Police and army bomb disposal crews need a tracked robot that goes up to a suspect device in their place. It must inspect the device, lift or drag it, breach a door and disrupt the charge in one trip, because each return for another tool costs time. The operator works by radio or tether and must see both the grip and the aim.

The crew already own certified tools, which the robot must carry ready to fire:
- two recoilless disruptors, each 32 mm in diameter, 553 mm long and 1.5 kg
- a breaching gun, 980 mm long and 3.1 kg, with 45 J of recoil. It has two lugs 17 mm thick, 340 mm apart, each with two 10 mm pin holes 24 mm apart.
- the tools' own control unit

The maker is a small builder of special vehicles. It has machining, sheet-metal, welding and finishing shops, and suppliers of castings, forgings, mouldings, extrusions, printed parts, rubber and electronics.

| Need | Target or limit |
|---|---|
| Volume | 30 a year |
| Load held 600 mm ahead of the tracks | 30 kg |
| Load at full reach | 15 kg |
| Reach ahead of the tracks | at least 1,150 mm |
| Width of parcel gripped | at least 180 mm |
| Speed on the level | at least 3 km/h |
| Ramp, with 30 kg | 25° |
| Doorway | 750 mm clear |
| Length over the tracks, for the van's bay | at most 1,250 mm |
| Ground clearance | at least 60 mm |
| Mass with batteries and tools | at most 200 kg |
| Supply | 24 V, 3 h a charge, batteries changed without tools |
| Side handholds | 500 N in any direction |
| Power or link lost | robot and load stay put |
| Weather | rain, mud, hosing down |
| Cost to make, without the tools | at most €40,000 |

## Design

**What the brief loads hardest**

A load far ahead tips the robot over its front axle, so reach and load trade against each other. I rate the arm at 30 kg close in, 28 kg with the claw run out, and 15 kg with the boom lowered as well. The drive is hardest worked by turning on the spot, and the wrist by 30 kg in the jaws.

**Decisions**

1. **Two forearms, so that no tool is changed.** One forearm could carry the disruptors beside the claw. But barrels and aiming gearmotors weigh 2 × 1.47 + 2 × 0.59 = 4.1 kg, which comes straight off the load at full reach. I put two telescoping forearms side by side on one boom, the claw on the right and the disruptors on the left. The gun lies along the right one.

2. **The vehicle aims the arm.** With a turret turned sideways, the robot would tip about a track's outer edge, at most 332 mm out, instead of the front axle at 373 mm. A turret also needs a slewing bearing. The tracks turn on the spot anyway, so the boom pivots directly on the rear deck.

3. **Belts round pneumatic tyres.** A toothed track needs its own sprockets, idlers and tensioner. Six bought 330 mm wheels, 373 mm apart, carry plain cleated belts. Each belt is 12 mm shorter than the path round the inflated tyres, so air pressure tensions it. Steel guides straddle the tyres. The tracks measure 664 mm across and 1,130 mm long.

4. **One motor a side, all wheels driven.** With 30 kg aboard and friction of 0.7, turning takes 0.7 × 187 × 9.81 × 0.746 / 4 = 240 N m. Across 0.544 m that is 440 N a track, or 73 N m at a 165 mm tyre. If the belt bears only under its three tyres, it is 97 N m. A 680 W motor at 4,500 rpm with 75:1 gearing at 85% gives 92 N m, and 160 N m for short turns. Chains lead from the rear hub to the middle one, and on to the front. Two 6 mm dowels carry each sprocket's torque: 85 MPa of shear at the 160 N m peak.

5. **A narrow folded hull.** The hull is 320 mm wide, which leaves 52 mm a side for the chains. It is 4.76 mm 5052 sheet, which folds and welds well. A channel this deep cannot be folded in one, so the left side is welded on along the floor. The hull drains rather than seals; the amplifiers, contactor and fuse block in it are potted or sealed.

6. **Lead batteries under the front cover.** Lithium would save mass, but the cost aim favours lead and the 200 kg limit allows it, so I take two 12 V, 55 Ah batteries of 17 kg each. They hold 1,320 Wh at the 20-hour rate, but only about 80% of it when emptied in three hours. That allows an average below 1,320 × 0.8 / 3 = 352 W. The front is clear of the boom's foot, so a latched cover can open there. The price is that they sit only 73 mm behind the front axle and hardly counterweigh the load.

7. **Screw actuators at shoulder and elbow.** With 28 kg run out, the shoulder bears 28 × 9.81 × 1.98 = 544 N m, plus an estimated 360 N m of arm. A gearmotor on the pivot would be large and dear. Two bought 3.3 kN actuators give 1,220 N m on their shortest lever, 185 mm. At the elbow the load takes 28 × 9.81 × 1.62 = 445 N m, plus an estimated 220 N m. Two 9 kN actuators, used to 8.5 kN, give 780 N m on their shortest lever, 46 mm. The boom's sides are 19 mm 6061 plate with cut windows.

8. **Steel slides in aluminium tubes.** Run out, the claw's slide carries 28 kg at 922 mm from its guide: 253 N m. A 28 × 3 mm square tube with rounded corners has a section modulus of about 1,970 mm³, so the load alone puts about 130 MPa on it. In S355 it bends 12 mm; in aluminium it would bend three times as far. A Tr 12 × 3 screw pushes with 2.2 × 2π × 0.34 / 0.003 = 1,570 N.

9. **Worm drives in the hand.** They hold without brakes: at an efficiency of 0.44 or less, a worm at rest can't be driven back. The load's centre lies 262 mm ahead of the pitch axis and 97 mm below it, so at worst its lever is 279 mm. Wrist pitch then needs 30 × 9.81 × 0.279 = 82 N m plus the claw's weight; 8 N m × 32 × 0.44 gives 113 N m. Each jaw presses with 306 N. With dry rubber at a friction of 0.8, two jaws hold 490 N against a weight of 294 N. A wet or muddy parcel may not give the 294 / 612 = 0.48 that this weight needs, so larger worm wheels must let each jaw press twice as hard. A friction of 294 / 1,224 = 0.24 is then enough; the hold on wet and muddy parcels has to be tested.

10. **A gun that slides on its pins.** Two rubber buffers take the recoil: 2 × ½ × 2.4 kN × 19 mm = 45.6 J, against 45 J. With so little to spare, their force over that stroke has to be measured before the gun is fired on the arm. An interlock lets the gun fire only with the claw drawn in, since the roll motor can otherwise cross the bore line.

11. **Leads that follow the slides.** Coiled leads draw out of tubes on the forearms. Cables loop from the deck to an electronics box on the boom, and on to a sealed distribution box under the forearms. The claw's leads pass through a slip ring, so roll is endless.

**Making thirty a year**

- Hull, covers, boxes and camera head: laser-cut and folded 5052, with relief at the corners. No press tools.
- Forearm frame: sawn tube and laser-cut plate, welded; the pin holes are reamed afterwards, in line.
- Gear cases and fingers of wrist and claw: milled from solid. Castings would need patterns and still the same bores.
- Hubs, spindles and pins: turned, with ground bearing surfaces on the pins.
- Slide guides and shoes: nylon powder printing, which needs no mould.
- Track belts: pressed in a mould, since an endless cleated belt cannot be cut from stock.
- Bought: wheels, chains, actuators, gearmotors, worm sets, cameras, amplifiers and connectors.

**Assembly and service**

1. Weld and coat the hull; fit spindles, motors, hubs and chains.
2. Fit the power electrics, then the deck with its lift actuators.
3. Pin on the boom, then the forearm frame with both telescopes built in.
4. Add the hand, tool mount, gun and camera head.
5. Fit the batteries and latch the cover.
6. Hang the belts round the hubs, bolt on the wheels with their tyres soft, add the outer guides and inflate.
7. Bolt on the rails and plug in the cables.

Batteries come out after four latches, the nose camera's plug, a wing nut and the quick-release clamps on their posts. A tail hatch reaches the fuse block.

**Check against the brief**

| Target | Verdict |
|---|---|
| 30 kg at 600 mm | joints met, but not yet the hold on a wet load; rated to 688 mm; tipping to be tested |
| 15 kg at full reach | joints met; estimated to tip at 24 kg, to be tested |
| Reach | met, 1,315 mm to the jaw tips |
| Grip | not met: the jaws open to 210 mm at their tips, but at 180 mm each splays by 36° and squeezes the parcel out unless friction exceeds tan 36° = 0.73, which leaves little of a dry 0.8 for the weight. Parallel links must keep the fingers' faces flat on it; their opening and grip force have to be worked out, and the hold on a 180 mm parcel tested |
| Speed | met, 3.7 km/h |
| 25° ramp | motors give 92 N m a side against 64 N m, or 72 N m if the robot weighs 180 kg; rolling drag comes on top and is to be measured; belt grip and tipping to be tested |
| Doorway | met, 664 mm |
| Length | met, 1,130 mm |
| Clearance | met, about 75 mm |
| Mass | 157 kg estimated, though the pieces as sized may come to 180 kg; to be weighed |
| 24 V, tool-free change | met |
| 3 h | to be tested; the average must stay below 352 W |
| Handholds | to be tested; the rail itself reaches 205 MPa in S355 |
| Power or link lost | held by wheel and elbow brakes, self-locking screws and worms; creep of the worms under shaking and tipping at a sudden stop to be tested |
| Weather | to be tested |
| Cost | not costed; prices must be gathered and summed before release; served by lead batteries, bought drives and few moulds |
| Link and sight | radio and tether socket fitted; claw, disruptors and gun each have a camera, but only one picture is sent at a time; views to be tested, and the crew asked whether they need two at once |
| Tools ready to fire | all carried and wired; the recoilless barrels discharge backwards past the camera head, so a safe head position or a shield must be worked out with their maker before firing; the gun's buffers must be measured before it is fired |

I accept these weak spots:
- The belts run on friction, and a soft tyre slackens its track. Whether the robot can still drive home stays open until tried.
- The forearms can reach the hull, so the controller limits the joints.
- The disruptors pan only inward, with their slide fully out and the claw in.
- The camera tilts only from −28° to 24°.

**Fingers that can lose the parcel**

The model that follows still has the plain, splaying fingers, without parallel links or the larger worm wheels. Both changes hold up its release.

design.py (build123d, millimetres) builds the pieces and their assembly, and ends with product, the parts list, where each made piece names the folder of its shop programs. Its other words: bodies: what moves as one, the first standing still; joins: how the copies of a body hold; joints: a tree, each at 0 in the pose drawn; stops: copies that meet at the end of a range; loops: pins that close a linkage; couples: gears, screws, belts and cables; rolls: how it runs on the floor; cables: drawn only; order: each copy with the way it comes from, and how far; show: about six seconds of the product at work; along: threaded on before the wire is fixed; yearly: how many are made in a year; spec: the ratings, loads, sizes and flows of such a product; drives: what moves each axis; tools: tool points with their payload; tolerances: datums, sizes and fits that matter, by piece. Part 1 of 6:

FILE: design.py
"""Six-wheeled tracked bomb disposal robot: a boom, two extending forearms, a claw, a tool mount and a camera head."""

import math
from collections import defaultdict, namedtuple
from contextlib import contextmanager

from build123d import *


# Every link has its own frame: X forward along the link, Y to the robot's left, Z up.
FWD, AFT, LEFT, RIGHT, UP, DOWN = (Vector(v) for v in ((1, 0, 0), (-1, 0, 0), (0, 1, 0), (0, -1, 0), (0, 0, 1), (0, 0, -1)))
SIDES = {"left": 1, "right": -1}
BOTH = (1, -1)

# Stock, threads and fits
THIN_SHEET, SHEET, THICK_SHEET, PLATE, QUARTER, HALF, THREE_QUARTER = 1.9, 2.28, 3.04, 4.76, 6.35, 12.7, 19.05
PITCH = {3: 0.5, 4: 0.7, 5: 0.8, 6: 1, 8: 1.25, 16: 2}
CLEAR = {3: 3.4, 4: 4.5, 5: 5.5, 6: 6.6, 8: 9}
LEAD_IN = 0.5
RUN = 0.06  # play of a running fit, taken off the shaft
TIGHT = 0.04  # interference of a pressed bush
SNUG = 0.02  # of a bearing's outer ring, N7
LOOSE = 0.6  # play of a sintered piece
FIT_UP = 0.4  # of a laser-cut hole round a tube
CLINCH = {3: (4.2, 6.3, 1.5), 4: (5.4, 7.9, 2), 5: (6.4, 8.7, 2), 6: (8.7, 11, 4)}  # self-clinching nuts: hole, body, height
KEY_WAY = 11.5  # lets an M6 button head through the near wall of a tube

# Wheels and tracks
AXLE_PITCH, AXLE_Z, AXLE_D = 373, 195, 25
AXLES = {"front": AXLE_PITCH, "middle": 0, "rear": -AXLE_PITCH}
TYRE_R, TYRE_W, TRACK_Y = 165, 104, 272
RIM_R, BEAD_R, RIM_W, RIM_DISC, RIM_PILOT, RIM_PCD = 90, 76, 88, 4, 60, 86
BELT_W, BELT_T, CLEAT_H, CLEAT_W, CLEAT_TIP, CLEATS = 120, 9, 21, 36, 9, 35
GUIDE_W, GUIDE_SPAN, GUIDE_LEG, GUIDE_SEAT, GUIDE_BOLTS = 19, 114, 66, 4, (14, 42)
BELT_HALF = AXLE_PITCH - 3  # the belt is 12 short of the way round the inflated tyres, and presses 3 into each end one
CARCASS_W, CARCASS = 112, (3.5, 6.5)  # the fabric's width, and its two faces from the belt's inside
TRACK_BOLT_D, TRACK_BOLT_GRIP, TRACK_BOLT_THREAD = 8, 4.4, 3.6  # the shoulder bottoms on the guide when the head has sunk 0.6 into the rubber
HUB_Y, HUB_L, HUB_D, HUB_FLANGE_D, HUB_FLANGE_T = 199.5, 79, 78, 104, 12
IDLER_WAIST_D, DRIVE_WAIST_D, HUB_COLLAR, DRIVE_BORE_L, NUT_ROOM = 56, 48, 24, 69, 44
HUB_FACE = TRACK_Y - RIM_DISC / 2 - HUB_Y
AXLE_RELIEF = 2.5  # the journal ends short of the hub, so that the nut clamps the rings
AXLE_WASHER = (30, 17, 4)  # hardened, as it spans the end of the bore
AXLE_SHOULDER, AXLE_THREAD_L, SPINDLE_FLANGE_D, SPINDLE_FLANGE_T, SPINDLE_PCD = 33, 24, 72, 8, 52
SPINDLE_HOLLOW = (14, 80)
WHEEL_BEARING = (25, 52, 15)  # 6205
KEY_W, KEY_H, KEY_L, KEY_SEAT = 8, 7, 40, 4  # DIN 6885 A
CHAIN_PITCH, ROLLER_D, CHAIN_H, CHAIN_GAP, CHAIN_W = 12.7, 8.5, 11.8, 7.75, 17  # ISO 606 08B-1
SPROCKET_TEETH, SPROCKET_T, SPROCKET_BORE, SPROCKET_PCD = 23, 7.2, 56, 67
SPROCKET_DOWEL, SPROCKET_DOWEL_SEAT = 6, 13  # a pilot centres each sprocket, and two dowels carry its torque: 85 MPa of shear at 160 N m
CHAIN_STEP = SPROCKET_T + HALF  # from one chain to the other; each connecting link stands 3.9 proud, on the side away from the other chain
SPROCKET_R = CHAIN_PITCH / 2 / math.sin(math.pi / SPROCKET_TEETH)
CHAINS = {"rear": HUB_Y - SPROCKET_T / 2 - CHAIN_STEP, "front": HUB_Y - SPROCKET_T / 2}  # the plane of the chain from the middle axle to each end one
TENSIONER_D, TENSIONER_L, TENSIONER_AXLE, TENSIONER_FOOT = 40, 50, 20, (32, 3)
TENSIONER_TRAVEL, TENSIONER_SLOT = 60, 10  # takes up a new chain's slack, and 15 of wear
CHAIN_DIP = math.radians(7.7)  # 82 links are 3.3 longer than the way round two sprockets, and the roller presses the upper run down by this angle
TENSIONER_R = (TENSIONER_D + CHAIN_H) / 2  # of the chain's pitch line round the roller
TENSIONER_X, TENSIONER_TOP = AXLE_PITCH / 2, AXLE_Z + SPROCKET_R + TENSIONER_R
TENSIONER_Z = AXLE_Z + (SPROCKET_R + TENSIONER_R - TENSIONER_X * math.sin(CHAIN_DIP)) / math.cos(CHAIN_DIP)
SLOT_NUT, SLOT_NUT_STEP, BIG_WASHER = (16, 19, 5), 4, (24, 8.4, 2)
GUARD, GUARD_Z, GUARD_NOTCH = (880, 143, TENSIONER_L + THIN_SHEET - 1), 198.5, TENSIONER_D + 4
GUARD_SCREWS, GUARD_SPACER = [(s * x, 172) for x in (120, 250) for s in BOTH], (12, 7)
BACKING_D = 120
DRIVE_PILOT, DRIVE_BOLTS = 50, [(x, s * z) for x, z in ((-45, 45), (45, 20)) for s in BOTH]  # their heads lie beside the chain's way
DRIVE_MOTOR_IN = 46  # from the hull's wall to the motor's axis: the rear tensioner's slot nut passes between them

# Hull
HULL_Y, HULL_BEND, FLOOR_Z, DECK_Z = 160, 6.35, 75, 368
NOSE_X, CREASE_X, TAIL_X, CHIN_Z, CHIN_RUN, SLOPE = 483, 160, -505, 135, 50, 12.6
WALL_Y, FLOOR_TOP, UNDER_DECK = HULL_Y - PLATE, FLOOR_Z + PLATE, DECK_Z - QUARTER
LEDGE, LEDGE_T = 19, HALF
SEAM_Y = HULL_Y - 30  # the hull is too deep to fold in one: its left side is butt welded to the floor, and ground flush
DECK_SCREWS = [(x, s * (WALL_Y - LEDGE / 2)) for x in (-490, -410, -150, -40, 30, 140) for s in BOTH]
LIP_H, LIP_GAP, LIP_START, HOOK_DROP = 18, 2, 68, 11.5
LATCH_Y, SIDE_LATCH_AT, LATCH_SCREWS = 101, 100, [(-6, -46), (6, -46)]
DECK_LATCH_X, DECK_LATCH, DECK_LATCH_T = (-80, 105), (34, 28), 1.5  # its screws, in from the deck's edge and down from it
NOSE_BOLTS = [(s * 68, z) for s in BOTH for z in (162, 190, 211)]  # for accessories
BUMPERS = [(s * 141, 206) for s in BOTH]
NOSE_CAMERA_AT, NOSE_CAMERA, NOSE_HOOD_SCREWS = 272, 46, [(x, y) for x in (-78, 14) for y in (-31, 31)]
NOSE_LEAD_POCKET = ((-56, -30), (-14, 14), (0, 26))  # over the cover's grommet, and closed by the hood's sloping back
BATTERY, BATTERY_X, BATTERY_GAP, BATTERY_ROD_X = (229, 138, 210), 299.5, 12, 253  # size 22NF
POLE_AT, POLE_BOOT, BATTERY_STRAP = (88, 40), (24, 26, 17), (25, 110, 24)  # 227 high over the posts
NOSE_PLUG_AT, NOSE_PLUG, NOSE_PLUG_FOOT = (122, 0), (12, 56), 2  # under the deck's edge, where a hand reaches it
MODULES = {  # size, and place on the floor
    "Drive amplifier": ((120, 90, 45), -175),
    "Lift amplifier": ((70, 62, 24), -50),
    "Contactor": ((56, 48, 66), -292),
    "Fuse block": ((60, 44, 34), -390),
    "Tilt sensor": ((40, 40, 20), 30),
}
MODULE_FOOT = 3
HATCH, HATCH_Z, HATCH_RIM = (160, 90), 165, 15  # in the tail, for fuses and contactor
HATCH_SCREWS = [(k * HATCH[0] / 2, HATCH_Z + s * (HATCH[1] + HATCH_RIM) / 2) for k in (-1, 0, 1) for s in BOTH]
DRAINS = (-470, 130)
TAIL_FITTINGS = [(piece, (TAIL_X - PLATE, y, z), AFT) for piece, y, z in (("Stop button", 0, 318), ("Isolator", -62, 250), ("Charge socket", 0, 250), ("Connector", 62, 250))]
PLUGS = {  # each socket's thread, of pitch 1, and the length of socket and plug ahead of it
    "Small connector": (12, 36),
    "Signal connector": (12, 36),
    "Connector": (16, 48),
    "Motor connector": (20, 52),
    "Firing connector": (20, 50),
    "Trunk connector": (25, 56),
    "Power connector": (25, 56),
}
SOCKET_L, SOCKET_FLAT = 10, 1  # the thread's length, and the depth of the flat on it
SWITCH_D, SWITCH_THREAD_L, SWITCH_KEY, PANEL_PLAY = 22, 12, (3, 12.8), 0.3  # M22 x 1.5 in the keyed 22.3 hole of IEC 60947-5-1
PLUG_L = {piece: length for piece, (_, length) in PLUGS.items()}
THREAD_D = {piece: d for piece, (d, _) in PLUGS.items()} | {"Vent plug": 12, "Stop button": SWITCH_D, "Isolator": SWITCH_D, "Charge socket": SWITCH_D}
PANEL_NUTS = {12: (15, 3, 1, 2), 16: (20, 4, 1, 5), 20: (24, 4, 1, 6), 22: (27, 5, 1.5, 10), 25: (30, 4, 1, 9)}  # flats, height, pitch, grams
GROMMET_HOLE = 10
GASKET_W, GASKET_T, LID_GAP, LID_LAP = 8, 5, 3.2, 3  # the walls of the boxes press 1.8 into the middle of the foam
BED_T, BED_GAP, BED_INSET = 1.5, 1, 5  # the deck box stands on washers, and its screws squeeze a foam strip to their thickness
SEAL_T = 0.8  # nylon washers under the lids' screws
# The corners of deck box and boom box are welded shut before coating; they are drawn open, as folded
DECK_BOX, DECK_BOX_X, DECK_SOCKETS, DECK_WAY = (214, 276, 45), -285, (-112, -22, 112), 30
DECK_BOX_SCREWS = [(x, y) for x in (-70, 70) for y in (-100, 100)]
DECK_WAY_X = 72
DECK_FITTING_Z, VENT_X = DECK_BOX[2] / 2 + 1, -15
DECK_FITTINGS = [
    *[(piece, (DECK_BOX[0] / 2, y, DECK_FITTING_Z), FWD) for piece, y in zip(("Connector", "Connector", "Power connector"), DECK_SOCKETS)],
    ("Vent plug", (VENT_X, -DECK_BOX[1] / 2, DECK_FITTING_Z), RIGHT),
    ("Small connector", (VENT_X, DECK_BOX[1] / 2, DECK_FITTING_Z), LEFT),  # the horn's
]
SPARE_PORT, SPARE_PORT_D, PORT_FLANGE, PORT_SCREWS = (18, DECK_FITTING_Z), 16, (31, 2), [(y, z) for y in (-12, 12) for z in (-12, 12)]
DECK_WAY_LEADS = {"boom": (9, 0, 6), "supply": (5, -4, -10), "stop": (4, 4, -10), "amplifiers": (4, 10, -4), "tether": (5, -10, -1), "nose camera": (4, 2, -3)}  # diameter and place
CONTROLLER, CONTROLLER_X, BOARD_T, BOARD_POST = (100, 140), -30, 1.6, 10
CONTROLLER_PLUGS = {name: (38, (k - 3.5) * 15) for k, name in enumerate(("boom", "radio", "supply", "stop", "amplifiers", "tether", "nose camera", "horn"))}

# Rails and what they carry
RAIL_Y, RAIL_Z, RAIL_D, RAIL_WALL, RAIL_NOSE, BAR, BAR_WALL = 283, 443, 19, 2.5, 408, 20, 2
BAR_X = TAIL_X - PLATE - BAR / 2
RAIL_BRACKET_X, RAIL_BRACKET_T, RAIL_POST_Y, RAIL_FOOT_Z, RAIL_BOLT_Z = 205, 15.88, 110, 295, (310, 335)
RADIO, RADIO_AT, RADIO_SCREWS = (155, 60, 197), (-443, -190, 483), [(x, z) for x in (-55, -5) for z in (25, 150)]
HORN_Y, WHIP_Y, BAR_TIES = 228, 265, (-150, 60)
MAST_Y = 176  # stands beside the boom's swing, not behind it

# Boom: lengths along it from the shoulder, heights toward its back
SHOULDER, BOOM_ANGLE, BOOM_L = (-472, 418), 60, 730
BOOM_Y, BOOM_END, BOOM_BACK, BOOM_CROWN = 131, 20, 62, (265, 410)
BOOM_OUT = BOOM_Y + THREE_QUARTER
BOOM_WINDOWS = [
    [(125, 12, 2), (254, -4, 4), (254, 45, 4)],
    [(280, -4, 4), (331, -4, 4), (331, 46, 4), (298, 46, 4)],
    [(366, -4, 4), (600, 10, 2), (398, 46, 4), (366, 46, 4)],
]
PIVOT_D, BUSH_D, BUSH_FLANGE_D, BUSH_FLANGE_T, CAP_T = 20, 25, 32, 3, THICK_SHEET
SIDE_PLAY = 0.2
BRACKET_Y, BRACKET_BOLTS = BOOM_Y - SIDE_PLAY - BUSH_FLANGE_T - HALF / 2, (-492, -425)
BRACKET_DOWELS, BRACKET_DOWEL = (-479, -412), (6, 16)  # they hold the two bushes in line
CROSS_BAR, CROSS_BAR_BOLTS = (36, 28), [(x, z) for x in (-12, 12) for z in (-7, 7)]
CROSS_BAR_DOWELS, CROSS_BAR_DOWEL, DOWEL_SEAT = [(0, -7), (0, 7)], (8, 30), 14  # they carry the actuators' thrust, and hold the two sides in line
PIN_D, EYE_W, CLEVIS_W, CLEVIS_T, CLEVIS_FLOOR, CLEVIS_RISE, CLEVIS_BOLT = 12.7, 22, 44, 25, 8, 24, 16.5
CLEVIS_THREAD_L, CLEVIS_DRILL = 13.5, (5, 15.1)  # M6, cut with a bottoming tap: the drill's point stops short of the pin's bore
LOAD_PIN_HEAD = (24, 18)
CLIPS, PIN_END = {PIN_D: (10, 1.2, 20), 10: (8, 1, 16)}, 4.5  # DIN 6799, by the pin's diameter: groove, thickness, outside
BOOM_BOX, BOOM_BOX_AT, BOOM_BOX_SCREWS = (120, 304, 70), 350, (310, 385)
BOOM_PLUGS = {"deck": "Connector", "right elbow": "Motor connector", "right trunk": "Trunk connector", "drive camera": "Connector", "left trunk": "Trunk connector", "left elbow": "Motor connector", "supply": "Power connector"}
SOCKETS_X, SOCKETS_Y = -37, {name: (k - 3) * 38 for k, name in enumerate(BOOM_PLUGS)}
BOOM_FITTINGS = [(BOOM_PLUGS[name], (SOCKETS_X, y, 0), DOWN) for name, y in SOCKETS_Y.items()]
BRIDGE, BRIDGE_AT = (76, 180), (17, -44)  # beside the row of sockets, with all its plugs on top
BRIDGE_PLUGS = {"deck": (-28, -61), "drive camera": (-28, -19), "right trunk": (-7, 21), "left trunk": (-7, 63), "supply": (31, 71), "bus": (32, 38)}
ARM_AMPLIFIER, ARM_AMPLIFIER_AT = (70, 62, 30), (20, 88)
TRUNK_D, P_CLIP_T, P_CLIP_REACH, BOOM_CLIPS, BOOM_CLIP_Z = 10, 1.5, 11, (110, 170, 530), -2
P_CLIP_RISE = TRUNK_D / 2 + P_CLIP_T
CAMERA_ARM, CAMERA_ARM_AT, CAMERA_ARM_BOLTS = (55, 125), (182.5, 37.5), (-17.5, 17.5)
CAMERA, CAMERA_SCREWS, DRIVE_CAMERA_AT = 50, (-15, 15), (-12, 96)

# Screw actuators. Their strokes and pins set the ranges: 82 degrees at the shoulder, 91 at the elbow, where the
# actuators' lever falls from 118 to 46.
ACTUATOR_TUBE, ACTUATOR_ROD = 30, 22
LIFT_Y, TRUNNION, LIFT_PIN = 68, (-30, 336), (275, 8)
LIFT_COLLAR, LIFT_MOUTH, LIFT_TAIL, LIFT_ROD_L, TRUNNION_W = 184, 232, 241, 456, 35  # 75 of the rod stays in its guide
TRUNNION_BOLTS, BOOT_PLATE, BOOT_SLOT = (-8, -136), (-144, 0, 68), (-120, -17, 35)
TRUNNION_PLATE_Y = TRUNNION_W / 2 + LEAD_IN + HALF / 2
ELBOW_Y, ELBOW_FOOT, ELBOW_PIN = 50, (386, 36), (107, -50)
ELBOW_CASE, ELBOW_MOUTH, ELBOW_ROD_L = (20, 105), 280, 245  # gears and thrust bearing lie behind the shut rod, and 73 of it stays in its guide
LIFT_SHUT, LIFT_STROKE, ELBOW_SHUT, ELBOW_STROKE = 257, 355.6, 300, 152.4  # pin to pin
SHOULDER_RANGE, ELBOW_RANGE = (-41, 41), (-47, 44)

# Forearms: lengths from the elbow
FOREARM_ANGLE, ARM_Y, STROKE = 4.5, 80, 482.6
ELBOW_HUB_D, OUTER, OUTER_WALL, OUTER_SPAN = 36, 40, 4, (-30, 690)
ARM_Z = (ELBOW_HUB_D + OUTER) / 2
SLIDE, SLIDE_WALL, SLIDE_SPAN, SLIDE_BOLTS, SHOE_PIN_X = 28, 3, (-27, 810), (776, 800), -12
SLIDE_R = 2 * SLIDE_WALL  # its corners outside, and so 3 inside; the tube is EN 10305-5, bought with its inner weld bead scarfed
SHOE_SPAN = (-3, 41)  # from the slide tube's rear end
TANG = SLIDE / 2 - SLIDE_WALL - 0.2  # half the width of what plugs into the slide
GUIDE_CAP, GUIDE_L, GUIDE_END, GUIDE_SCREW_X = 46, 34, 6, 672
SLIDE_LUG_X = OUTER_SPAN[1] + GUIDE_END
SCREW_Z, SCREW_D, SCREW_LEAD, SCREW_JOURNAL = ARM_Z + OUTER, 12, 3, 8  # Tr 12 x 3
COVER_D, COVER_BORE, COVER_SPAN, ROD_BUSH_L, ROD_BUSH_SCREWS = 30, 24, (-176, 480), 20, (-14, -6)
PUSH_D, PUSH_BORE, NUT_L, NUT_SOCKET = 18, 14, 40, 15
NUT_FRONT = COVER_SPAN[1] - ROD_BUSH_L - STROKE
GEAR_CASE, GEAR_CASE_SCREWS = (50, 50, 56), [(y, z) for y in (-19, 19) for z in (-22, 22)]
GEAR_CASE_X = COVER_SPAN[0] - QUARTER
POST_X, SADDLE_X, LEAD_TUBE_D, LEAD_TUBE_L, LEAD_TUBE_Y = -15, 430, 30, 270, 33
LEAD_TUBES = [(400, ARM_Y - LEAD_TUBE_Y), (345, ARM_Y + LEAD_TUBE_Y), (240, LEAD_TUBE_Y - ARM_Y), (345, -ARM_Y - LEAD_TUBE_Y)]
COIL_D, COIL_R, COIL_PITCH = 6.5, 10, 10  # a retractile lead, and the coil that it is moulded to
LUG_SPAN, LUG_BRIDGE, KEEL_KNEE, KEEL_END = EYE_W + 2 * (LEAD_IN + HALF), (ELBOW_PIN[0] - 20, ELBOW_PIN[0] + 36), 230, 560
TIE, TIES, TIE_SCREWS = (25, 16), (270, 390), (-24, 24)
ARM_BOX, ARM_BOX_X, ARM_BOX_TOP = (150, 116, 60), sum(TIES) / 2, 25.5  # hangs under the ties, between the outer tubes
BOX_BACK, BOX_SIDE = ARM_BOX_X - ARM_BOX[0] / 2, ARM_BOX[1] / 2
TRUNK_Y, TRUNK_SOCKET_Z, TRUNK_CLIPS = 36, 9, (-32, 20)  # under the head plate
ARM_SOCKETS = {  # connector, place, and the way that each faces
    **{f"{side} trunk": ("Trunk connector", (BOX_BACK, s * TRUNK_Y, TRUNK_SOCKET_Z), AFT) for side, s in SIDES.items()},
    "right screw": ("Motor connector", (BOX_BACK, -43, -21), AFT),
    "tilt": ("Small connector", (BOX_BACK, -20, -21), AFT),
    "head": ("Signal connector", (BOX_BACK, 0, -21), AFT),
    "pan": ("Small connector", (BOX_BACK, 20, -21), AFT),
    "left screw": ("Small connector", (BOX_BACK, 43, -21), AFT),
    "hand signals": ("Signal connector", (BOX_BACK, 0, 14), AFT),
    "hand motors": ("Motor connector", (295, -BOX_SIDE, -18), RIGHT),
    "gun sight": ("Small connector", (380, -BOX_SIDE, -18), RIGHT),
    "tool control": ("Signal connector", (290, BOX_SIDE, -16), LEFT),
    "tool mount": ("Signal connector", (320, 40, ARM_BOX_TOP), UP),
}
SLIDE_PLUGS = {"left": ("Connector", "Firing connector"), "right": ("Connector", "Motor connector")}  # on each slide's lug: inboard, outboard
TOOL_UNIT, TOOL_UNIT_X, TOOL_UNIT_EAR, TOOL_UNIT_PAD = (90, 34, 50), 210, 3, (114, 28)  # on the left outer tube
TOOL_UNIT_SCREWS = [(s * (TOOL_UNIT[0] / 2 + 6), 0) for s in BOTH]
JUNCTION, JUNCTION_SCREWS, HEAD_JUNCTION_X = (70, 64, 30), [(0, -24), (0, 24)], -92
JUNCTION_PLUGS, JUNCTION_PLUG_L = [(20, 0), (0, -11), (0, 11), (-20, -11), (-20, 11)], 20  # the arm's lead, two cameras, two lamps
GUN_Y, GUN_Z, GUN_FOOT, GUN_BARREL_D, GUN_CLAMP_X = -176, 56, 8, 23, 696
# The gun slides back on four pins against two buffers, which take 45 J in 19 at 2.4 kN each; two shorter ones catch it as it
# comes forward again. Each pin lies in a bracket at both ends, and bends to 100 MPa under the recoil's couple
GUN_MOUNTS, GUN_PINS, GUN_PIN_D, GUN_LUG_T = (126, 466), [(-124, 46), (-124, 22)], 10, 17
BUFFER_D, BUFFER_BORE, BUFFER_L, RETURN_L, BUFFER_SQUEEZE = 25, 10.5, 63, 39, 0.5
GUN_GAP = BUFFER_L + GUN_LUG_T + RETURN_L  # between the two brackets of a mount
GUN_BRACKETS = [x + u for x in GUN_MOUNTS for u in (-HALF / 2, GUN_GAP + HALF / 2)]

# Wrist and claw: sizes from the knuckle
KNUCKLE_X, KNUCKLE_R, HEAD_W, HEAD_NOSE, HEAD_BORE, EAR_R, EAR_Y, HEX = 873, 49, 40, 40, 89, 30, 33, 19
HEAD_BACK, HEAD_HEEL = 55, 17  # the wall behind the bore is 10.5 thick where the tang joins it, down to the heel: 105 MPa under 30 kg, 160 at the drive's peak
TANG_CHAMFER, TANG_CHAMFER_END = 2.5, -HEAD_BACK - 7.5  # clears the tube's inside corners, and runs out short of the root
HEX_CORNERS = (HEX + 0.05) / math.cos(math.pi / 6)
COVER_LIP, COVER_SPIGOT, COVER_STEP = (94, 1.2), 6, (80, 8)  # diameter and depth
JOURNAL_D, KNUCKLE_BUSH_D, KNUCKLE_FLANGE, KNUCKLE_WASHER = 30, 36, (44, 1.8), (64, 23, 1.5)  # journal and bush
JOURNAL_Y = HEAD_W / 2 + COVER_LIP[1] + SIDE_PLAY
FORK_Y = JOURNAL_Y + KNUCKLE_WASHER[2]
WORM_BEARING, PITCH_BEARING = (10, 22, 6), (12, 32, 10)  # 71900 and 7201, angular contact
WormDrive = namedtuple("WormDrive", "module r half end bearing shaft flat")  # pitch radius, half its thread, half its length, bearing, motor shaft and its flat
WORM, PITCH_WORM, GRIP_WORM = WormDrive(1.5, 9, 16, 22, WORM_BEARING, 6, 2.5), WormDrive(2.5, 13, 25, 35, PITCH_BEARING, 8, 3), WormDrive(2, 11, 20, 30, PITCH_BEARING, 8, 3)
SHAFT_SEAT = 2.5  # a motor's shaft enters its worm by so many diameters
GRIP_TEETH, ROLL_TEETH, PITCH_TEETH, GRIP_WHEEL_W, WHEEL_W, PITCH_WHEEL_W = 24, 38, 32, THREE_QUARTER, HALF, 20
WHEEL_R, ROLL_WHEEL_R, PITCH_WHEEL_R = GRIP_WORM.module * GRIP_TEETH / 2, WORM.module * ROLL_TEETH / 2, PITCH_WORM.module * PITCH_TEETH / 2
PITCH_Z, PITCH_MOTOR_D, ROLL_MOTOR_D, MOTOR_L, SENSOR_L = PITCH_WHEEL_R + PITCH_WORM.r, 36, 32, 90, 4
GRIP_GEARHEAD_L, GRIP_MOTOR, GRIP_SENSOR = 43, (26, 57), (24, 12)  # 112 in all: from the claw's body, through spindle and slip ring, to the wrist's cover
NOSE_PIN, NOSE_PIN_DEPTH = 7.5, 4  # set screws enter holes in each motor's nose, and so take the worm's thrust
CLAW_Z, WRIST_W, WRIST_SPAN, ROLL_WORM_X = -97, 72, (21, 88), 44
ROLL_WORM_Z = CLAW_Z + ROLL_WHEEL_R + WORM.r
ROLL_BEARING, ROLL_BEARING_X, ROLL_ROOM, SPINDLE_BORE, SPINDLE_FLAT = (40, 62, 12), (57, 76), 64, 34, 19  # 6908
ROLL_SHOULDERS = (45, 57)  # what bears on its inner and its outer ring
SPINDLE_END, RING_NUT_D, RING_NUT_T = 32, 48, 5  # M40 x 1
LEAD_WAY, LEAD_SLOT = (3, 18.4), (6.35, 12)  # the camera's lead passes the gearhead in a groove of the spindle, and leaves the claw's body by a slot
RING_D, RING_BORE, RING_T, RING_SCREWS = 60, 29, 7, (-25, 25)
ROLL_WHEEL_X = ROLL_WORM_X - WHEEL_W / 2
WRIST_COVER_SCREWS = [(y, CLAW_Z + z) for y in (-26, 26) for z in (-30, 30)]
CLAW_X, CLAW_FLANGE_D, CLAW_FLANGE_T, CLAW_H, CLAW_BAR, CLAW_PLATE = 100, 68, 10, 38, 32, (201, 118)
CLAW_BOLTS = [(y, z) for y in (-27.5, 27.5) for z in (-10, 10)]
CLAW_PLATE_SCREWS = [(106, -20.5), (106, 20.5)]
CLAW_DOWELS, CLAW_DOWEL = [(116, y) for _, y in CLAW_PLATE_SCREWS], (5, 14)  # with the posts' spigots they hold the wheels in mesh
JAW_X, JAW_Y, JAW_HUB_D, JAW_OPEN, GRIP_REACH = 164, WHEEL_R + GRIP_WORM.r, 18, 43, 98
GRIP_SET_X = JAW_X - GRIP_WORM.end - NOSE_PIN
JAW_POST_D, JAW_SPIGOT, JAW_POST_TAP = 12, (8, 6), 13
WHEEL_SCREWS, FINGER_SCREWS = [(0, -15), (0, 15)], [(37, 1), (54, 1)]  # their heads stay 2 clear of the plates
LINER_T, LINER_W, LINER_SPAN = 3, 26, (85, 140)  # rubber on each finger's face: at a friction of 0.8 the jaws hold 490 N
FINGER_FACE, FINGER_STEP = [(80, -15), (112, LINER_T + 0.1 - JAW_Y)], 77  # beyond the step it is thinner, for the pads
FINGER = [(29, -9, 3), (44, -9, 5), (57, -28, 2), (*FINGER_FACE[0], 8), (*FINGER_FACE[1], 8), (142, FINGER_FACE[1][1], 2), (140, -24, 4), (120, -8, 30), (84, 7, 40), (57, 14, 30), (29, 12, 3)]
PAD, PAD_T = [(*FINGER_FACE[0], 3), (*FINGER_FACE[1], 8), (144, FINGER_FACE[1][1], 3), (138, -18, 14), (114, 0, 30), (82, 8, 6)], 8
PAD_SCREWS = [(98, -11), (122, -21)]
CLAW_CAMERA = (44, 62, 38)

# Tool mount: sizes from its pan axis
TOOL_X, TOOL_TILT_AT, TOOL_TILT = sum(SLIDE_BOLTS) / 2, (78, 26), -8.5  # yoke and tilt gearmotor pass the pan gearmotor's housing
TOOL_PAN_RANGE = (-40, 0)  # inward from straight ahead, so that the tails swing away from the slide, its lug and the firing lead
TURRET_D, TURRET_L, TURRET_FLANGE, TURRET_BOLT = 64, 44, 6, 27
TURRET_BACK = [x - TOOL_X for x in SLIDE_BOLTS]
YOKE_Z, YOKE_Y = ARM_Z - SLIDE / 2 - TURRET_L - TURRET_FLANGE, -33
CRADLE_Y, CRADLE_L, CRADLE_R, CRADLE_FOOT = YOKE_Y + TURRET_L + TURRET_FLANGE, 50, 21.5, 9
BARREL_Y, BARREL_D, BARREL_SPAN = (64, 116), 32, (-285, 268)
SIGHT_CAMERA_AT, SIGHT_LAMPS, SIGHT_SCREWS = (102, 48), [(67, 30), (137, 30)], [(90, -12), (90, 12)]

# Camera head: sizes from its tilt axis
PAN_X, PAN_FLANGE_Z, TILT_RISE, HEAD_TILT = 58, ARM_Z + OUTER / 2 + 4, 42, -4.5
SERVO_D, SERVO_L, SERVO_FLANGE_D, SERVO_PCD, SERVO_SCREWS = 46, 60, 26, 19.5, (-19, 19)
SERVO_WAY, CABLE_BUSH_D = 9.6, 11  # the hollow shaft carries the head's leads
SERVO_FLANGE_L = QUARTER + 4
HEAD_YOKE_Y, HEAD_YOKE_L = 35, 56
HEAD_BRACKET_Y = HEAD_YOKE_Y - THICK_SHEET + SERVO_FLANGE_L
HEAD_FLOOR, HEAD_SPAN, HEAD_Y, HEAD_H, HEAD_SKIRT, HOOD_NOSE, HOOD_HEM = 35, (-135, 85), 71, 112, 42, 138, 22
HEAD_WAY = (-40, 30)
HEAD_SCREWS = [(x, y) for x in (-14, 14) for y in (-22, 22)]
HOOD_SCREWS = [(x, HEAD_FLOOR + 32) for x in (-115, -35, 45)]
WINDOWS = {"Zoom camera": (-30, HEAD_FLOOR + 66, 52), "Wide camera": (36, HEAD_FLOOR + 68, 44)}
LAMP_D, LAMP_L, LAMP_Y, LAMP_SCREWS = 67, 72, 36, (-64, -26)
LAMP_LEAD_X = HOOD_NOSE - LAMP_L - 22


# ---------------------------------------------------------------- features that many pieces share

def circle_of(diameter, count=4, start=45):
    """Points evenly spaced on a circle."""
    return [(diameter / 2 * math.cos(a), diameter / 2 * math.sin(a)) for a in (math.radians(start + 360 * k / count) for k in range(count))]


def outline(corners, plane=Plane.XY):
    """A sketch through corners (x, y), or (x, y, radius) where they are rounded."""
    face = Face(Wire.make_polygon([c[:2] for c in corners]))
    for x, y, radius in (c for c in corners if len(c) > 2 and c[2]):
        face = face.fillet_2d(radius, [min(face.vertices(), key=lambda v: math.hypot(v.X - x, v.Y - y))])
    return plane * (face if face.normal_at().Z > 0 else -face)


def oblong(x0, x1, y0, y1, radius=0, plane=Plane.XY):
    return outline([(x0, y0, radius), (x1, y0, radius), (x1, y1, radius), (x0, y1, radius)], plane)


def block(x, y, z, radius=0, mode=Mode.ADD):
    """A box between the limits x, y and z, with rounded upright edges."""
    extrude(oblong(*sorted(x), *sorted(y), radius, Plane.XY.offset(min(z))), abs(z[1] - z[0]), mode=mode)


def boss(diameter, length, way, *spots, mode=Mode.ADD):
    """Cylinders that stand on the spots and point along way."""
    add([Solid.make_cylinder(diameter / 2, length, Plane(spot, z_dir=way)) for spot in spots], mode=mode)


def drill(diameter, depth, way, *spots):
    """Holes whose mouths lie at the spots and face along way."""
    boss(diameter, depth, -way, *spots, mode=Mode.SUBTRACT)


def tap(size, depth, way, *spots):
    """Blind threads, with the tap drill's hole three pitches deeper."""
    drill(size, depth, way, *spots)
    drill(round(size - PITCH[size] + 0.01, 1), depth + 3 * PITCH[size], way, *spots)


def seat(diameter, depth, way, *spots):
    """Reamed or bored holes with a lead-in."""
    drill(diameter, depth, way, *spots)
    add([Solid.make_cone(diameter / 2 + LEAD_IN, diameter / 2, LEAD_IN, Plane(spot, z_dir=-way)) for spot in spots], mode=Mode.SUBTRACT)


def turn(*profile):
    """Revolves corners (diameter, z) about Z; a third number chamfers that corner."""
    corners = []
    for before, (d, z, *edge), after in zip(profile[-1:] + profile[:-1], profile, profile[1:] + profile[:1]):
        here = Vector(d / 2, z)
        corners += [here + (Vector(p[0] / 2, p[1]) - here).normalized() * edge[0] for p in (before, after)] if edge else [here]
    revolve(outline([(c.X, c.Y) for c in corners], Plane.XZ), Axis.Z)


def hexagon(flats, z0, z1, mode=Mode.ADD):
    extrude(outline(circle_of(flats / math.cos(math.pi / 6), 6, 0), Plane.XY.offset(z0)), z1 - z0, mode=mode)


def bent(corners, thickness, plane, radius=None):
    """The section of a bent sheet. Its outside runs anticlockwise through the corners."""
    radius, points = radius or thickness, [Vector(c) for c in corners]
    normals = [Vector(a.Y - b.Y, b.X - a.X).normalized() for a, b in zip(points, points[1:])]
    inside = [p + (m + n) * (thickness / (1 + m.dot(n))) for p, m, n in zip(points, normals[:1] + normals, normals + normals[-1:])]
    radii = [0, *[1] * (len(points) - 2), 0]
    return outline([(p.X, p.Y, k * (radius + thickness)) for p, k in zip(points, radii)] + [(p.X, p.Y, k * radius) for p, k in zip(inside, radii)][::-1], plane)


def channel(half, height, floor=0):
    """The corners of a U that opens upward; with a negative height, downward."""
    way = math.copysign(half, height)
    return [(-way, floor + height), (-way, floor), (way, floor), (way, floor + height)]


def pan(length, width, height, sheet=SHEET):
    """An open box folded from sheet, with a relief at each corner of its floor."""
    x, y, bend = length / 2, width / 2, 2 * sheet
    extrude(bent(channel(y, height), sheet, Plane.YZ), x - bend, both=True)
    extrude(bent(channel(x, height), sheet, Plane.XZ), y - bend, both=True)
    for s in BOTH:
        block((-x, x), (s * y, s * (y - sheet)), (bend + 1, height))
        block((s * x, s * (x - sheet)), (sheet + 0.6 - y, y - sheet - 0.6), (bend + 1, height))


def square_tube(size, wall, span, plane=Plane.YZ, radius=None):
    half, radius = size / 2, radius or wall
    extrude(oblong(-half, half, -half, half, radius, plane.offset(span[0])), span[1] - span[0])
    extrude(oblong(wall - half, half - wall, wall - half, half - wall, radius - wall, plane.offset(span[0])), span[1] - span[0], mode=Mode.SUBTRACT)


def at_z(z, points):
    return [(x, y, z) for x, y in points]


def at_y(y, points):
    return [(x, y, z) for x, z in points]


def at_x(x, points):
    return [(x, y, z) for y, z in points]


def shifted(points, du, dv):
    return [(u + du, v + dv) for u, v in points]


def corners_of(size, inset):
    return [(i * (size[0] / 2 - inset), j * (size[1] / 2 - inset)) for i in BOTH for j in BOTH]


def along(spot, way, x_dir=None):
    """The place whose Z points along way."""
    return Plane(spot, x_dir=x_dir or (LEFT if abs(Vector(way).X) > 0.999 else Vector(way).cross(LEFT) if abs(Vector(way).Y) < 0.999 else FWD), z_dir=way).location


def panel_hole(d, sheet):
    """Keeps a fitting from turning: it has a flat for a socket, or a notch for a switch's key."""
    with BuildPart() as hole:
        boss(d + PANEL_PLAY, sheet, DOWN, (0, 0, 0))
        if d == SWITCH_D:
            block((0, SWITCH_KEY[1] + PANEL_PLAY / 2), (-SWITCH_KEY[0] / 2 - 0.1, SWITCH_KEY[0] / 2 + 0.1), (-sheet, 0))
        else:
            block(((d + PANEL_PLAY) / 2 - SOCKET_FLAT, d), (-d, d), (-sheet, 0), mode=Mode.SUBTRACT)
    return hole.part


def panel_holes(fittings, sheet):
    add([along(spot, way) * panel_hole(THREAD_D[piece], sheet) for piece, spot, way in fittings], mode=Mode.SUBTRACT)


def screw_heads(diameter, way, *spots):
    """The screws of a bought unit's own covers."""
    boss(diameter, diameter / 4, way, *spots)
    drill(diameter / 2, diameter / 4, way, *[Vector(spot) + way * diameter / 4 for spot in spots])


def seam(section, width=0.6):
    """The line between a bought unit's case and its cover, round the case's section there."""
    extrude(Face(section.outer_wire(), [section.outer_wire().offset_2d(-width)]), width, mode=Mode.SUBTRACT)


def on_loop(run, radius, half):
    """A place on a loop round two wheels half each side of the origin: X along the loop, Z outward. Run starts at the top rear."""
    straight, bend = 2 * half, math.pi * radius
    lap, run = divmod(run % (2 * (straight + bend)), straight + bend)
    return Rot(0, 180 * lap, 0) * Pos(min(run, straight) - half, 0, 0) * Rot(0, math.degrees(max(run - straight, 0) / radius), 0) * Pos(0, 0, radius)



def pitched(x, z, angle):
    return Pos(x, 0, z) * Rot(0, -angle, 0)


HULL = Rot(0, 0, -90)
COVER = pitched(CREASE_X, DECK_Z, -SLOPE)
BOOM = HULL * pitched(*SHOULDER, BOOM_ANGLE)
FOREARM = BOOM * pitched(BOOM_L, 0, FOREARM_ANGLE - BOOM_ANGLE)
WRIST = FOREARM * Pos(KNUCKLE_X, -ARM_Y, ARM_Z)
CLAW = WRIST * Pos(0, 0, CLAW_Z)
TOOL = FOREARM * Pos(TOOL_X, ARM_Y, 0)
CRADLE = TOOL * pitched(*TOOL_TILT_AT, TOOL_TILT)
PEDESTAL = FOREARM * Pos(PAN_X, 0, PAN_FLANGE_Z)
HEAD = PEDESTAL * pitched(0, TILT_RISE, HEAD_TILT)


def point(frame, *xyz):
    return (frame * Pos(*xyz)).position


def direction(frame, way):
    return point(frame, *way) - frame.position


def strut(foot, eye):
    """The frame of an actuator between two pins, with X toward the eye, and its length."""
    return Plane(foot, x_dir=eye - foot, z_dir=(eye - foot).cross(direction(HULL, LEFT))).location, (eye - foot).length


LIFTS = {side: strut(point(HULL, TRUNNION[0], s * LIFT_Y, TRUNNION[1]), point(BOOM, LIFT_PIN[0], s * LIFT_Y, LIFT_PIN[1])) for side, s in SIDES.items()}
ELBOWS = {side: strut(point(BOOM, ELBOW_FOOT[0], s * ELBOW_Y, ELBOW_FOOT[1]), point(FOREARM, ELBOW_PIN[0], s * ELBOW_Y, ELBOW_PIN[1])) for side, s in SIDES.items()}
LIFT_ANGLE = math.degrees(math.asin(direction(LIFTS["left"][0], FWD).Z))

BELT_PITCH = (2 * math.pi * TYRE_R + 4 * BELT_HALF) / CLEATS
GUIDE_PLACES = [on_loop((k + 0.2) * BELT_PITCH, TYRE_R, BELT_HALF) for k in range(CLEATS)]
CLEAT_PLACES = [on_loop((k + 0.7) * BELT_PITCH, TYRE_R, BELT_HALF) for k in range(CLEATS)]


def under_cover(x):
    """Height of the front cover's underside."""
    return DECK_Z - (x - CREASE_X) * math.tan(math.radians(SLOPE)) - SHEET / math.cos(math.radians(SLOPE))


LIP_X = NOSE_X + LIP_GAP + SHEET
LIP_Z = DECK_Z - (LIP_X - CREASE_X) * math.tan(math.radians(SLOPE))
NOSE_LATCHES = [Plane((NOSE_X, s * LATCH_Y, LIP_Z - HOOK_DROP), x_dir=LEFT, z_dir=FWD).location for s in BOTH]
SIDE_LATCHES = [COVER * Plane((SIDE_LATCH_AT, s * HULL_Y, -HOOK_DROP), x_dir=AFT * s, z_dir=LEFT * s).location for s in BOTH]


def latch_screws(latch):
    return [point(latch, x, y, 0) for x, y in LATCH_SCREWS]


def module_feet(size):
    return [(s * (size[0] / 2 - 6), s * (size[1] / 2 + 6)) for s in BOTH]


# ---------------------------------------------------------------- hull

def hull_side(s, reach):
    """One side of the hull, folded into the floor, which it covers as far as y = reach."""
    toe = FLOOR_Z + HULL_BEND + PLATE + 1
    toe_x, step_x = NOSE_X - CHIN_RUN * (CHIN_Z - toe) / (CHIN_Z - FLOOR_TOP), CREASE_X + 0.5
    side = [(TAIL_X, FLOOR_Z), (toe_x, FLOOR_Z), (toe_x, toe), (NOSE_X, CHIN_Z), (NOSE_X, under_cover(NOSE_X)), (step_x, under_cover(step_x)), (step_x, UNDER_DECK), (TAIL_X, UNDER_DECK)]
    y, out = s * HULL_Y, LEFT * s
    extrude(bent([(reach, FLOOR_Z), (y, FLOOR_Z), (y, DECK_Z)][::s], PLATE, Plane.YZ, HULL_BEND), -TAIL_X, both=True)
    extrude(outline(side, Plane.XZ), HULL_Y + 1, both=True, mode=Mode.INTERSECT)
    for x in (AXLES["front"], AXLES["middle"]):
        drill(AXLE_D + 0.3, PLATE, out, (x, y, AXLE_Z))
        drill(CLEAR[6], PLATE, out, *at_y(y, shifted(circle_of(SPINDLE_PCD), x, AXLE_Z)))
    drill(DRIVE_PILOT + 0.4, PLATE, out, (AXLES["rear"], y, AXLE_Z))
    drill(CLEAR[8], PLATE, out, *at_y(y, shifted(DRIVE_BOLTS, AXLES["rear"], AXLE_Z)))
    drill(CLINCH[6][0], PLATE, out, *[(RAIL_BRACKET_X, y, z) for z in RAIL_BOLT_Z], *at_y(y, GUARD_SCREWS))
    drill(4, PLATE, out, *latch_screws(SIDE_LATCHES[BOTH.index(s)]), *[(x, y, DECK_Z - DECK_LATCH[1]) for x in DECK_LATCH_X])
    half, end = TENSIONER_SLOT / 2, SLOT_NUT[1] / 2 + 1
    for x in (TENSIONER_X, -TENSIONER_X):
        extrude(oblong(x - half, x + half, TENSIONER_TOP - TENSIONER_TRAVEL - end, TENSIONER_TOP + end, 1, Plane.XZ), HULL_Y, both=True, mode=Mode.SUBTRACT)


def make_hull_tub():
    """The floor and the right side."""
    with BuildPart() as tub:
        hull_side(SIDES["right"], SEAM_Y)
        for size, x in MODULES.values():
            drill(4, PLATE, UP, *at_z(FLOOR_TOP, shifted(module_feet(size), x, 0)))
        drill(5, PLATE, UP, *[(x, 0, FLOOR_TOP) for x in DRAINS])
    return tub.part


def make_hull_side():
    with BuildPart() as side:
        hull_side(SIDES["left"], SEAM_Y)
    return side.part


def make_nose_plate():
    toe = (NOSE_X - CHIN_RUN, FLOOR_TOP)
    with BuildPart() as nose:
        extrude(bent([toe, (NOSE_X, CHIN_Z), (NOSE_X, under_cover(NOSE_X))], PLATE, Plane.XZ, HULL_BEND), WALL_Y, both=True)
        fillet(nose.edges().filter_by(Plane.XZ).group_by(Axis.X)[0], 12)  # follows the tub's bends
        drill(4, PLATE, FWD, *[spot for latch in NOSE_LATCHES for spot in latch_screws(latch)])
        drill(CLINCH[6][0], PLATE, FWD, *at_x(NOSE_X, NOSE_BOLTS))
        drill(CLEAR[8], PLATE, FWD, *at_x(NOSE_X, BUMPERS))
    return nose.part


def hatch_outline(rim, x):
    y, z = HATCH[0] / 2 + rim, HATCH[1] / 2 + rim
    return oblong(-y, y, HATCH_Z - z, HATCH_Z + z, 10, Plane.YZ.offset(x))


def make_tail_hatch():
    with BuildPart() as hatch:
        extrude(hatch_outline(HATCH_RIM, -THICK_SHEET), THICK_SHEET)
        drill(CLEAR[4], THICK_SHEET, FWD, *at_x(0, HATCH_SCREWS))
    return hatch.part


def make_tail_plate():
    corner = HULL_BEND + PLATE
    with BuildPart() as tail:
        extrude(outline([(-HULL_Y, FLOOR_Z, corner), (HULL_Y, FLOOR_Z, corner), (HULL_Y, UNDER_DECK), (-HULL_Y, UNDER_DECK)], Plane.YZ.offset(TAIL_X - PLATE)), PLATE)
        extrude(hatch_outline(0, TAIL_X - PLATE), PLATE, mode=Mode.SUBTRACT)
        drill(4, PLATE, FWD, *at_x(TAIL_X, HATCH_SCREWS))
        drill(CLINCH[6][0], PLATE, FWD, *[(TAIL_X, s * RAIL_POST_Y, z) for s in BOTH for z in RAIL_BOLT_Z])
        panel_holes(TAIL_FITTINGS, PLATE)
    return tail.part


def make_deck_ledge():
    with BuildPart() as ledge:
        block((TAIL_X, CREASE_X - 5), (-LEDGE / 2, LEDGE / 2), (-LEDGE_T, 0))
        drill(6, LEDGE_T, UP, *[(x, 0, 0) for x, y in DECK_SCREWS if y > 0])
    return ledge.part


def make_battery_cradle():
    x, bar, y, spine = BATTERY[0] / 2 + 0.5, 12, 120, BATTERY_GAP / 2
    half = [(x + bar, -y, 3), (x + bar, y, 3), (x, y, 3), (x, spine), (-x, spine), (-x, y, 3)]
    with BuildPart() as cradle:
        extrude(outline(half + [(-u, -v, *r) for u, v, *r in half]), HALF)
        drill(6, HALF, UP, (BATTERY_ROD_X - BATTERY_X, 0, HALF))
    return cradle.part


def make_battery_bar():
    with BuildPart() as bar:
        extrude(bent(channel(BATTERY_GAP / 2 + BATTERY[1] + 0.3 + PLATE, -36, PLATE), PLATE, Plane.YZ, HULL_BEND), 12, both=True)
        drill(CLEAR[6], PLATE, DOWN, (0, 0, 0))
    return bar.part


def trunnion_bolts(y):
    return [(x, y + s * TRUNNION_PLATE_Y) for x in TRUNNION_BOLTS for s in BOTH]


def make_deck():
    with BuildPart() as deck:
        block((TAIL_X - PLATE, CREASE_X - 0.5), (-HULL_Y, HULL_Y), (UNDER_DECK, DECK_Z), 2)
        drill(CLEAR[6], QUARTER, UP, *at_z(DECK_Z, DECK_SCREWS))
        for s in BOTH:
            block(BOOT_SLOT[:2], (s * LIFT_Y - BOOT_SLOT[2] / 2, s * LIFT_Y + BOOT_SLOT[2] / 2), (UNDER_DECK, DECK_Z), 6, Mode.SUBTRACT)
            drill(CLEAR[6], QUARTER, UP, *at_z(DECK_Z, trunnion_bolts(s * LIFT_Y)))
            drill(CLEAR[8], QUARTER, UP, *[(x, s * BRACKET_Y, DECK_Z) for x in BRACKET_BOLTS])
            drill(BRACKET_DOWEL[0], QUARTER, UP, *[(x, s * BRACKET_Y, DECK_Z) for x in BRACKET_DOWELS])
            drill(4, QUARTER, UP, *[(x, s * (HULL_Y - DECK_LATCH[0]), DECK_Z) for x in DECK_LATCH_X])
        drill(4, QUARTER, UP, (NOSE_PLUG_AT[0], NOSE_PLUG_AT[1] + NOSE_PLUG[0], DECK_Z))
        drill(5, QUARTER, UP, *at_z(DECK_Z, shifted(DECK_BOX_SCREWS, DECK_BOX_X, 0)))
        drill(DECK_WAY, QUARTER, UP, (DECK_BOX_X + DECK_WAY_X, 0, DECK_Z))
    return deck.part


def make_front_cover():
    """In its own sloping frame: the top face is z = 0."""
    slope = math.radians(SLOPE)
    length, y = (LIP_X - CREASE_X) / math.cos(slope), HULL_Y + LIP_GAP + SHEET
    hem, flat = (length + LIP_H * math.sin(slope), -LIP_H * math.cos(slope)), length - 2 * SHEET
    with BuildPart() as cover:
        extrude(bent([hem, (length, 0), (1, 0)], SHEET, Plane.XZ), y - 2 * SHEET, both=True)
        extrude(bent(channel(y, -LIP_H), SHEET, Plane.YZ.offset(LIP_START)), flat - LIP_START)
        for latch in NOSE_LATCHES + SIDE_LATCHES:
            hook = COVER.inverse() * latch
            drill(5, SHEET + 1, direction(hook, UP), point(hook, 0, 0, LIP_GAP + SHEET))
        drill(CLINCH[4][0], SHEET, UP, *at_z(0, shifted(NOSE_HOOD_SCREWS, NOSE_CAMERA_AT, 0)))
        drill(GROMMET_HOLE, SHEET, UP, (NOSE_CAMERA_AT - 48, 0, 0))
    return cover.part

NOSE_CAMERA_FACE = pitched(0, 0, SLOPE) * Pos(0, 0, NOSE_CAMERA / 2 + 8)


def make_nose_hood():
    """The wedge that holds the nose camera level on the sloping cover."""
    half, foot = NOSE_CAMERA / 2, 3
    with BuildPart() as hood:
        block((-84, 20), (-37, 37), (0, foot), 4)
        add(extrude(outline([(0, -half - 6), (0, half + 3, 2), (-36, half + 3, 10), (-72, -half + 8), (-72, -half + 7)], Plane.XZ), half + 3, both=True, mode=Mode.PRIVATE).moved(NOSE_CAMERA_FACE))
        with Locations(NOSE_CAMERA_FACE):
            Box(30, NOSE_CAMERA + 0.4, NOSE_CAMERA + 0.4, align=(Align.MAX, Align.CENTER, Align.CENTER), mode=Mode.SUBTRACT)
        block(*NOSE_LEAD_POCKET, 3, Mode.SUBTRACT)
        split(bisect_by=Plane.XY)
        drill(CLEAR[4], foot, UP, *at_z(foot, NOSE_HOOD_SCREWS))
    return hood.part


def make_shoulder_bracket():
    x, z = SHOULDER
    with BuildPart() as bracket:
        extrude(outline([(-505, DECK_Z), (-402, DECK_Z), (-402, DECK_Z + 22, 6), (x + 12, z + 26, 22), (x - 26, z + 26, 22), (-505, DECK_Z + 22)], Plane.XZ), HALF / 2, both=True)
        drill(BUSH_D, HALF, LEFT, (x, HALF / 2, z))
        tap(8, 16, DOWN, *[(x, 0, DECK_Z) for x in BRACKET_BOLTS])
        drill(BRACKET_DOWEL[0], BRACKET_DOWEL[1] - QUARTER + 2, DOWN, *[(x, 0, DECK_Z) for x in BRACKET_DOWELS])
    return bracket.part


def make_trunnion_plate():
    x, z = TRUNNION
    with BuildPart() as plate:
        extrude(outline([(0, UNDER_DECK), (-144, UNDER_DECK), (-144, UNDER_DECK - 20, 5), (x - 10, z - 18, 15), (0, z - 18, 15)], Plane.XZ), HALF / 2, both=True)
        drill(PIN_D, HALF, LEFT, (x, HALF / 2, z))
        tap(6, 13, UP, *[(x, 0, UNDER_DECK) for x in TRUNNION_BOLTS])
    return plate.part


def make_boot_plate():
    with BuildPart() as plate:
        block(BOOT_PLATE[:2], (-BOOT_PLATE[2] / 2, BOOT_PLATE[2] / 2), (0, THICK_SHEET), 4)
        block(BOOT_SLOT[:2], (-BOOT_SLOT[2] / 2, BOOT_SLOT[2] / 2), (0, THICK_SHEET), 6, Mode.SUBTRACT)
        drill(CLEAR[6], THICK_SHEET, DOWN, *at_z(0, trunnion_bolts(0)))
    return plate.part


def make_boot():
    """Rubber gaiter. Its neck is stretched on a lift actuator's tube; its skirt is z = 0."""
    neck, (back, front, width), r = pitched(TRUNNION[0], TRUNNION[1] - DECK_Z - THICK_SHEET, 180 - LIFT_ANGLE) * Pos(152, 0, 0), BOOT_SLOT, ACTUATOR_TUBE / 2

    def taper(wall):
        top = [(p.X, p.Z) for p in (point(neck, wall, 0, s * (r + wall)) for s in BOTH)]
        solid = extrude(outline([(back - 4 - wall, 0), *top, (front + wall - 1, 0)], Plane.XZ), r + 1 + wall, both=True, mode=Mode.PRIVATE)
        return solid.solid().fillet(10 + wall, [e for e in solid.edges().filter_by(Plane.XZ) if e.length > 50 and e.center().Z > 1])

    with BuildPart() as boot:
        block((back - 8, front + 3), (-width / 2 - 3, width / 2 + 3), (0, 2), 6)
        add(taper(3))
        add(taper(0), mode=Mode.SUBTRACT)
        boss(ACTUATOR_TUBE + 7, 8, direction(neck, FWD), neck.position)
        drill(ACTUATOR_TUBE - 1.8, 8, direction(neck, AFT), neck.position)
    return boot.part


DECK_LID_POSTS = corners_of(DECK_BOX, 14)[2:] + [(DECK_BOX[0] / 2 - 28, s * (DECK_BOX[1] / 2 - 14)) for s in BOTH]


def make_deck_box():
    with BuildPart() as box:
        pan(*DECK_BOX[:2], DECK_BOX[2] - LID_GAP)
        panel_holes(DECK_FITTINGS, SHEET)
        drill(SPARE_PORT_D + PANEL_PLAY, SHEET, FWD, (DECK_BOX[0] / 2, *SPARE_PORT))
        drill(CLINCH[3][0], SHEET, FWD, *at_x(DECK_BOX[0] / 2, shifted(PORT_SCREWS, *SPARE_PORT)))
        drill(CLEAR[5], SHEET, DOWN, *at_z(0, DECK_BOX_SCREWS))
        drill(DECK_WAY, SHEET, DOWN, (DECK_WAY_X, 0, 0))
        drill(7.1, SHEET, DOWN, *at_z(0, DECK_LID_POSTS))
        drill(4.2, SHEET, DOWN, *at_z(0, shifted(corners_of(CONTROLLER, 5), CONTROLLER_X, 0)))
    return box.part


def lid(size, posts):
    x, y = size[0] / 2 + LID_LAP, size[1] / 2 + LID_LAP
    with BuildPart() as cover:
        block((-x, x), (-y, y), (0, SHEET), 2)
        drill(CLEAR[4], SHEET, DOWN, *at_z(0, posts))
    return cover.part


def gasket(size):
    x, y, z = size[0] / 2 + LID_LAP, size[1] / 2 + LID_LAP, size[2]
    with BuildPart() as foam:
        block((-x, x), (-y, y), (z - GASKET_T, z), 2)
        block((GASKET_W - x, x - GASKET_W), (GASKET_W - y, y - GASKET_W), (z - GASKET_T, z), mode=Mode.SUBTRACT)
    return foam.part


def make_deck_box_gasket():
    return gasket(DECK_BOX)


def make_deck_box_bed():
    """Foam strip round the box's floor, which keeps rain from creeping under it."""
    x, y = DECK_BOX[0] / 2 - BED_INSET, DECK_BOX[1] / 2 - BED_INSET
    with BuildPart() as foam:
        block((-x, x), (-y, y), (-BED_T, 0), 2)
        block((GASKET_W - x, x - GASKET_W), (GASKET_W - y, y - GASKET_W), (-BED_T, 0), mode=Mode.SUBTRACT)
    return foam.part


def make_deck_box_lid():
    return lid(DECK_BOX, DECK_LID_POSTS)


def make_deck_gland():
    """Seals the way through deck and box; z = 0 is the box's floor."""
    depth = SHEET + BED_GAP + QUARTER
    with BuildPart() as gland:
        turn((0, -depth), (DECK_WAY + 1, -depth, 1), (DECK_WAY + 1, 0), (DECK_WAY + 6, 0), (DECK_WAY + 6, 1.5), (0, 1.5))
        for d, x, y in DECK_WAY_LEADS.values():
            drill(d, 1.5 + depth, UP, (x, y, 1.5))
    return gland.part


def board(size):
    with BuildPart() as laminate:
        block((-size[0] / 2, size[0] / 2), (-size[1] / 2, size[1] / 2), (0, BOARD_T))
        drill(3.2, BOARD_T, DOWN, *at_z(0, corners_of(size, 5)))
    return laminate.part


def make_controller_board():
    return board(CONTROLLER)


# ---------------------------------------------------------------- rails

def tube(diameter, bore, length):
    with BuildPart() as stock:
        Cylinder(diameter / 2, length, align=(Align.CENTER, Align.CENTER, Align.MIN))
        drill(bore, length, DOWN, (0, 0, 0))
    return stock.part


def make_side_rail():
    return tube(RAIL_D, RAIL_D - 2 * RAIL_WALL, RAIL_NOSE - BAR_X - BAR / 2)


def tube_plug(diameter, bore, depth=10):
    """Its ribs are 0.6 larger than the bore."""
    with BuildPart() as plug:
        turn((0, -depth), (bore + 0.6, -depth, 1), (bore + 0.6, 0), (diameter, 0), (diameter, 2, 1), (0, 2))
    return plug.part


def make_rail_plug():
    return tube_plug(RAIL_D, RAIL_D - 2 * RAIL_WALL)


def wall_screw_hole(middle, way):
    """For a screw that clamps one wall of a square tube, and is driven through the other."""
    drill(CLEAR[6], BAR_WALL, way, middle + way * BAR / 2)
    drill(KEY_WAY, BAR_WALL, -way, middle - way * BAR / 2)


def make_rear_bar():
    half = RAIL_Y + BAR / 2
    with BuildPart() as bar:
        square_tube(BAR, BAR_WALL, (-half, half), Plane.XZ)
        for way, y in ((UP, MAST_Y), (UP, WHIP_Y), (FWD, HORN_Y)):
            wall_screw_hole(Vector(0, y, 0), way)
    return bar.part


def make_rail_post():
    with BuildPart() as post:
        square_tube(BAR, BAR_WALL, (RAIL_FOOT_Z, RAIL_Z - BAR / 2), Plane.XY)
        for z in RAIL_BOLT_Z:
            wall_screw_hole(Vector(0, 0, z), FWD)
    return post.part


def make_rail_bracket():
    top, under = RAIL_Z + 8, RAIL_Z - 8
    with BuildPart() as bracket:
        extrude(outline([(HULL_Y, RAIL_FOOT_Z, 2), (HULL_Y + BAR, RAIL_FOOT_Z, 2), (HULL_Y + BAR, under, 5), (RAIL_Y - 6, under), (RAIL_Y - 6, top), (HULL_Y, top, 5)], Plane.YZ), RAIL_BRACKET_T / 2, both=True)
        drill(RAIL_D, RAIL_BRACKET_T, FWD, (RAIL_BRACKET_T / 2, RAIL_Y, RAIL_Z))
        drill(CLEAR[6], BAR, RIGHT, *[(0, HULL_Y, z) for z in RAIL_BOLT_Z])
    return bracket.part


def make_radio_bracket():
    x, _, z = RADIO_AT
    foot = RAIL_Z + BAR / 2
    with BuildPart() as bracket:
        extrude(outline([(BAR_X - BAR / 2, foot), (BAR_X + BAR / 2, foot), (x + 8, z + 10, 8), (x + 8, z + 165, 8), (BAR_X + 5, z + 165, 8), (BAR_X - BAR / 2, z, 8)], Plane.XZ), -PLATE)
        extrude(oblong(x - 60, x - 6, z + 40, z + 135, 10, Plane.XZ), -PLATE, mode=Mode.SUBTRACT)
        drill(CLEAR[5], PLATE, RIGHT, *at_y(0, shifted(RADIO_SCREWS, x, z)))
    return bracket.part
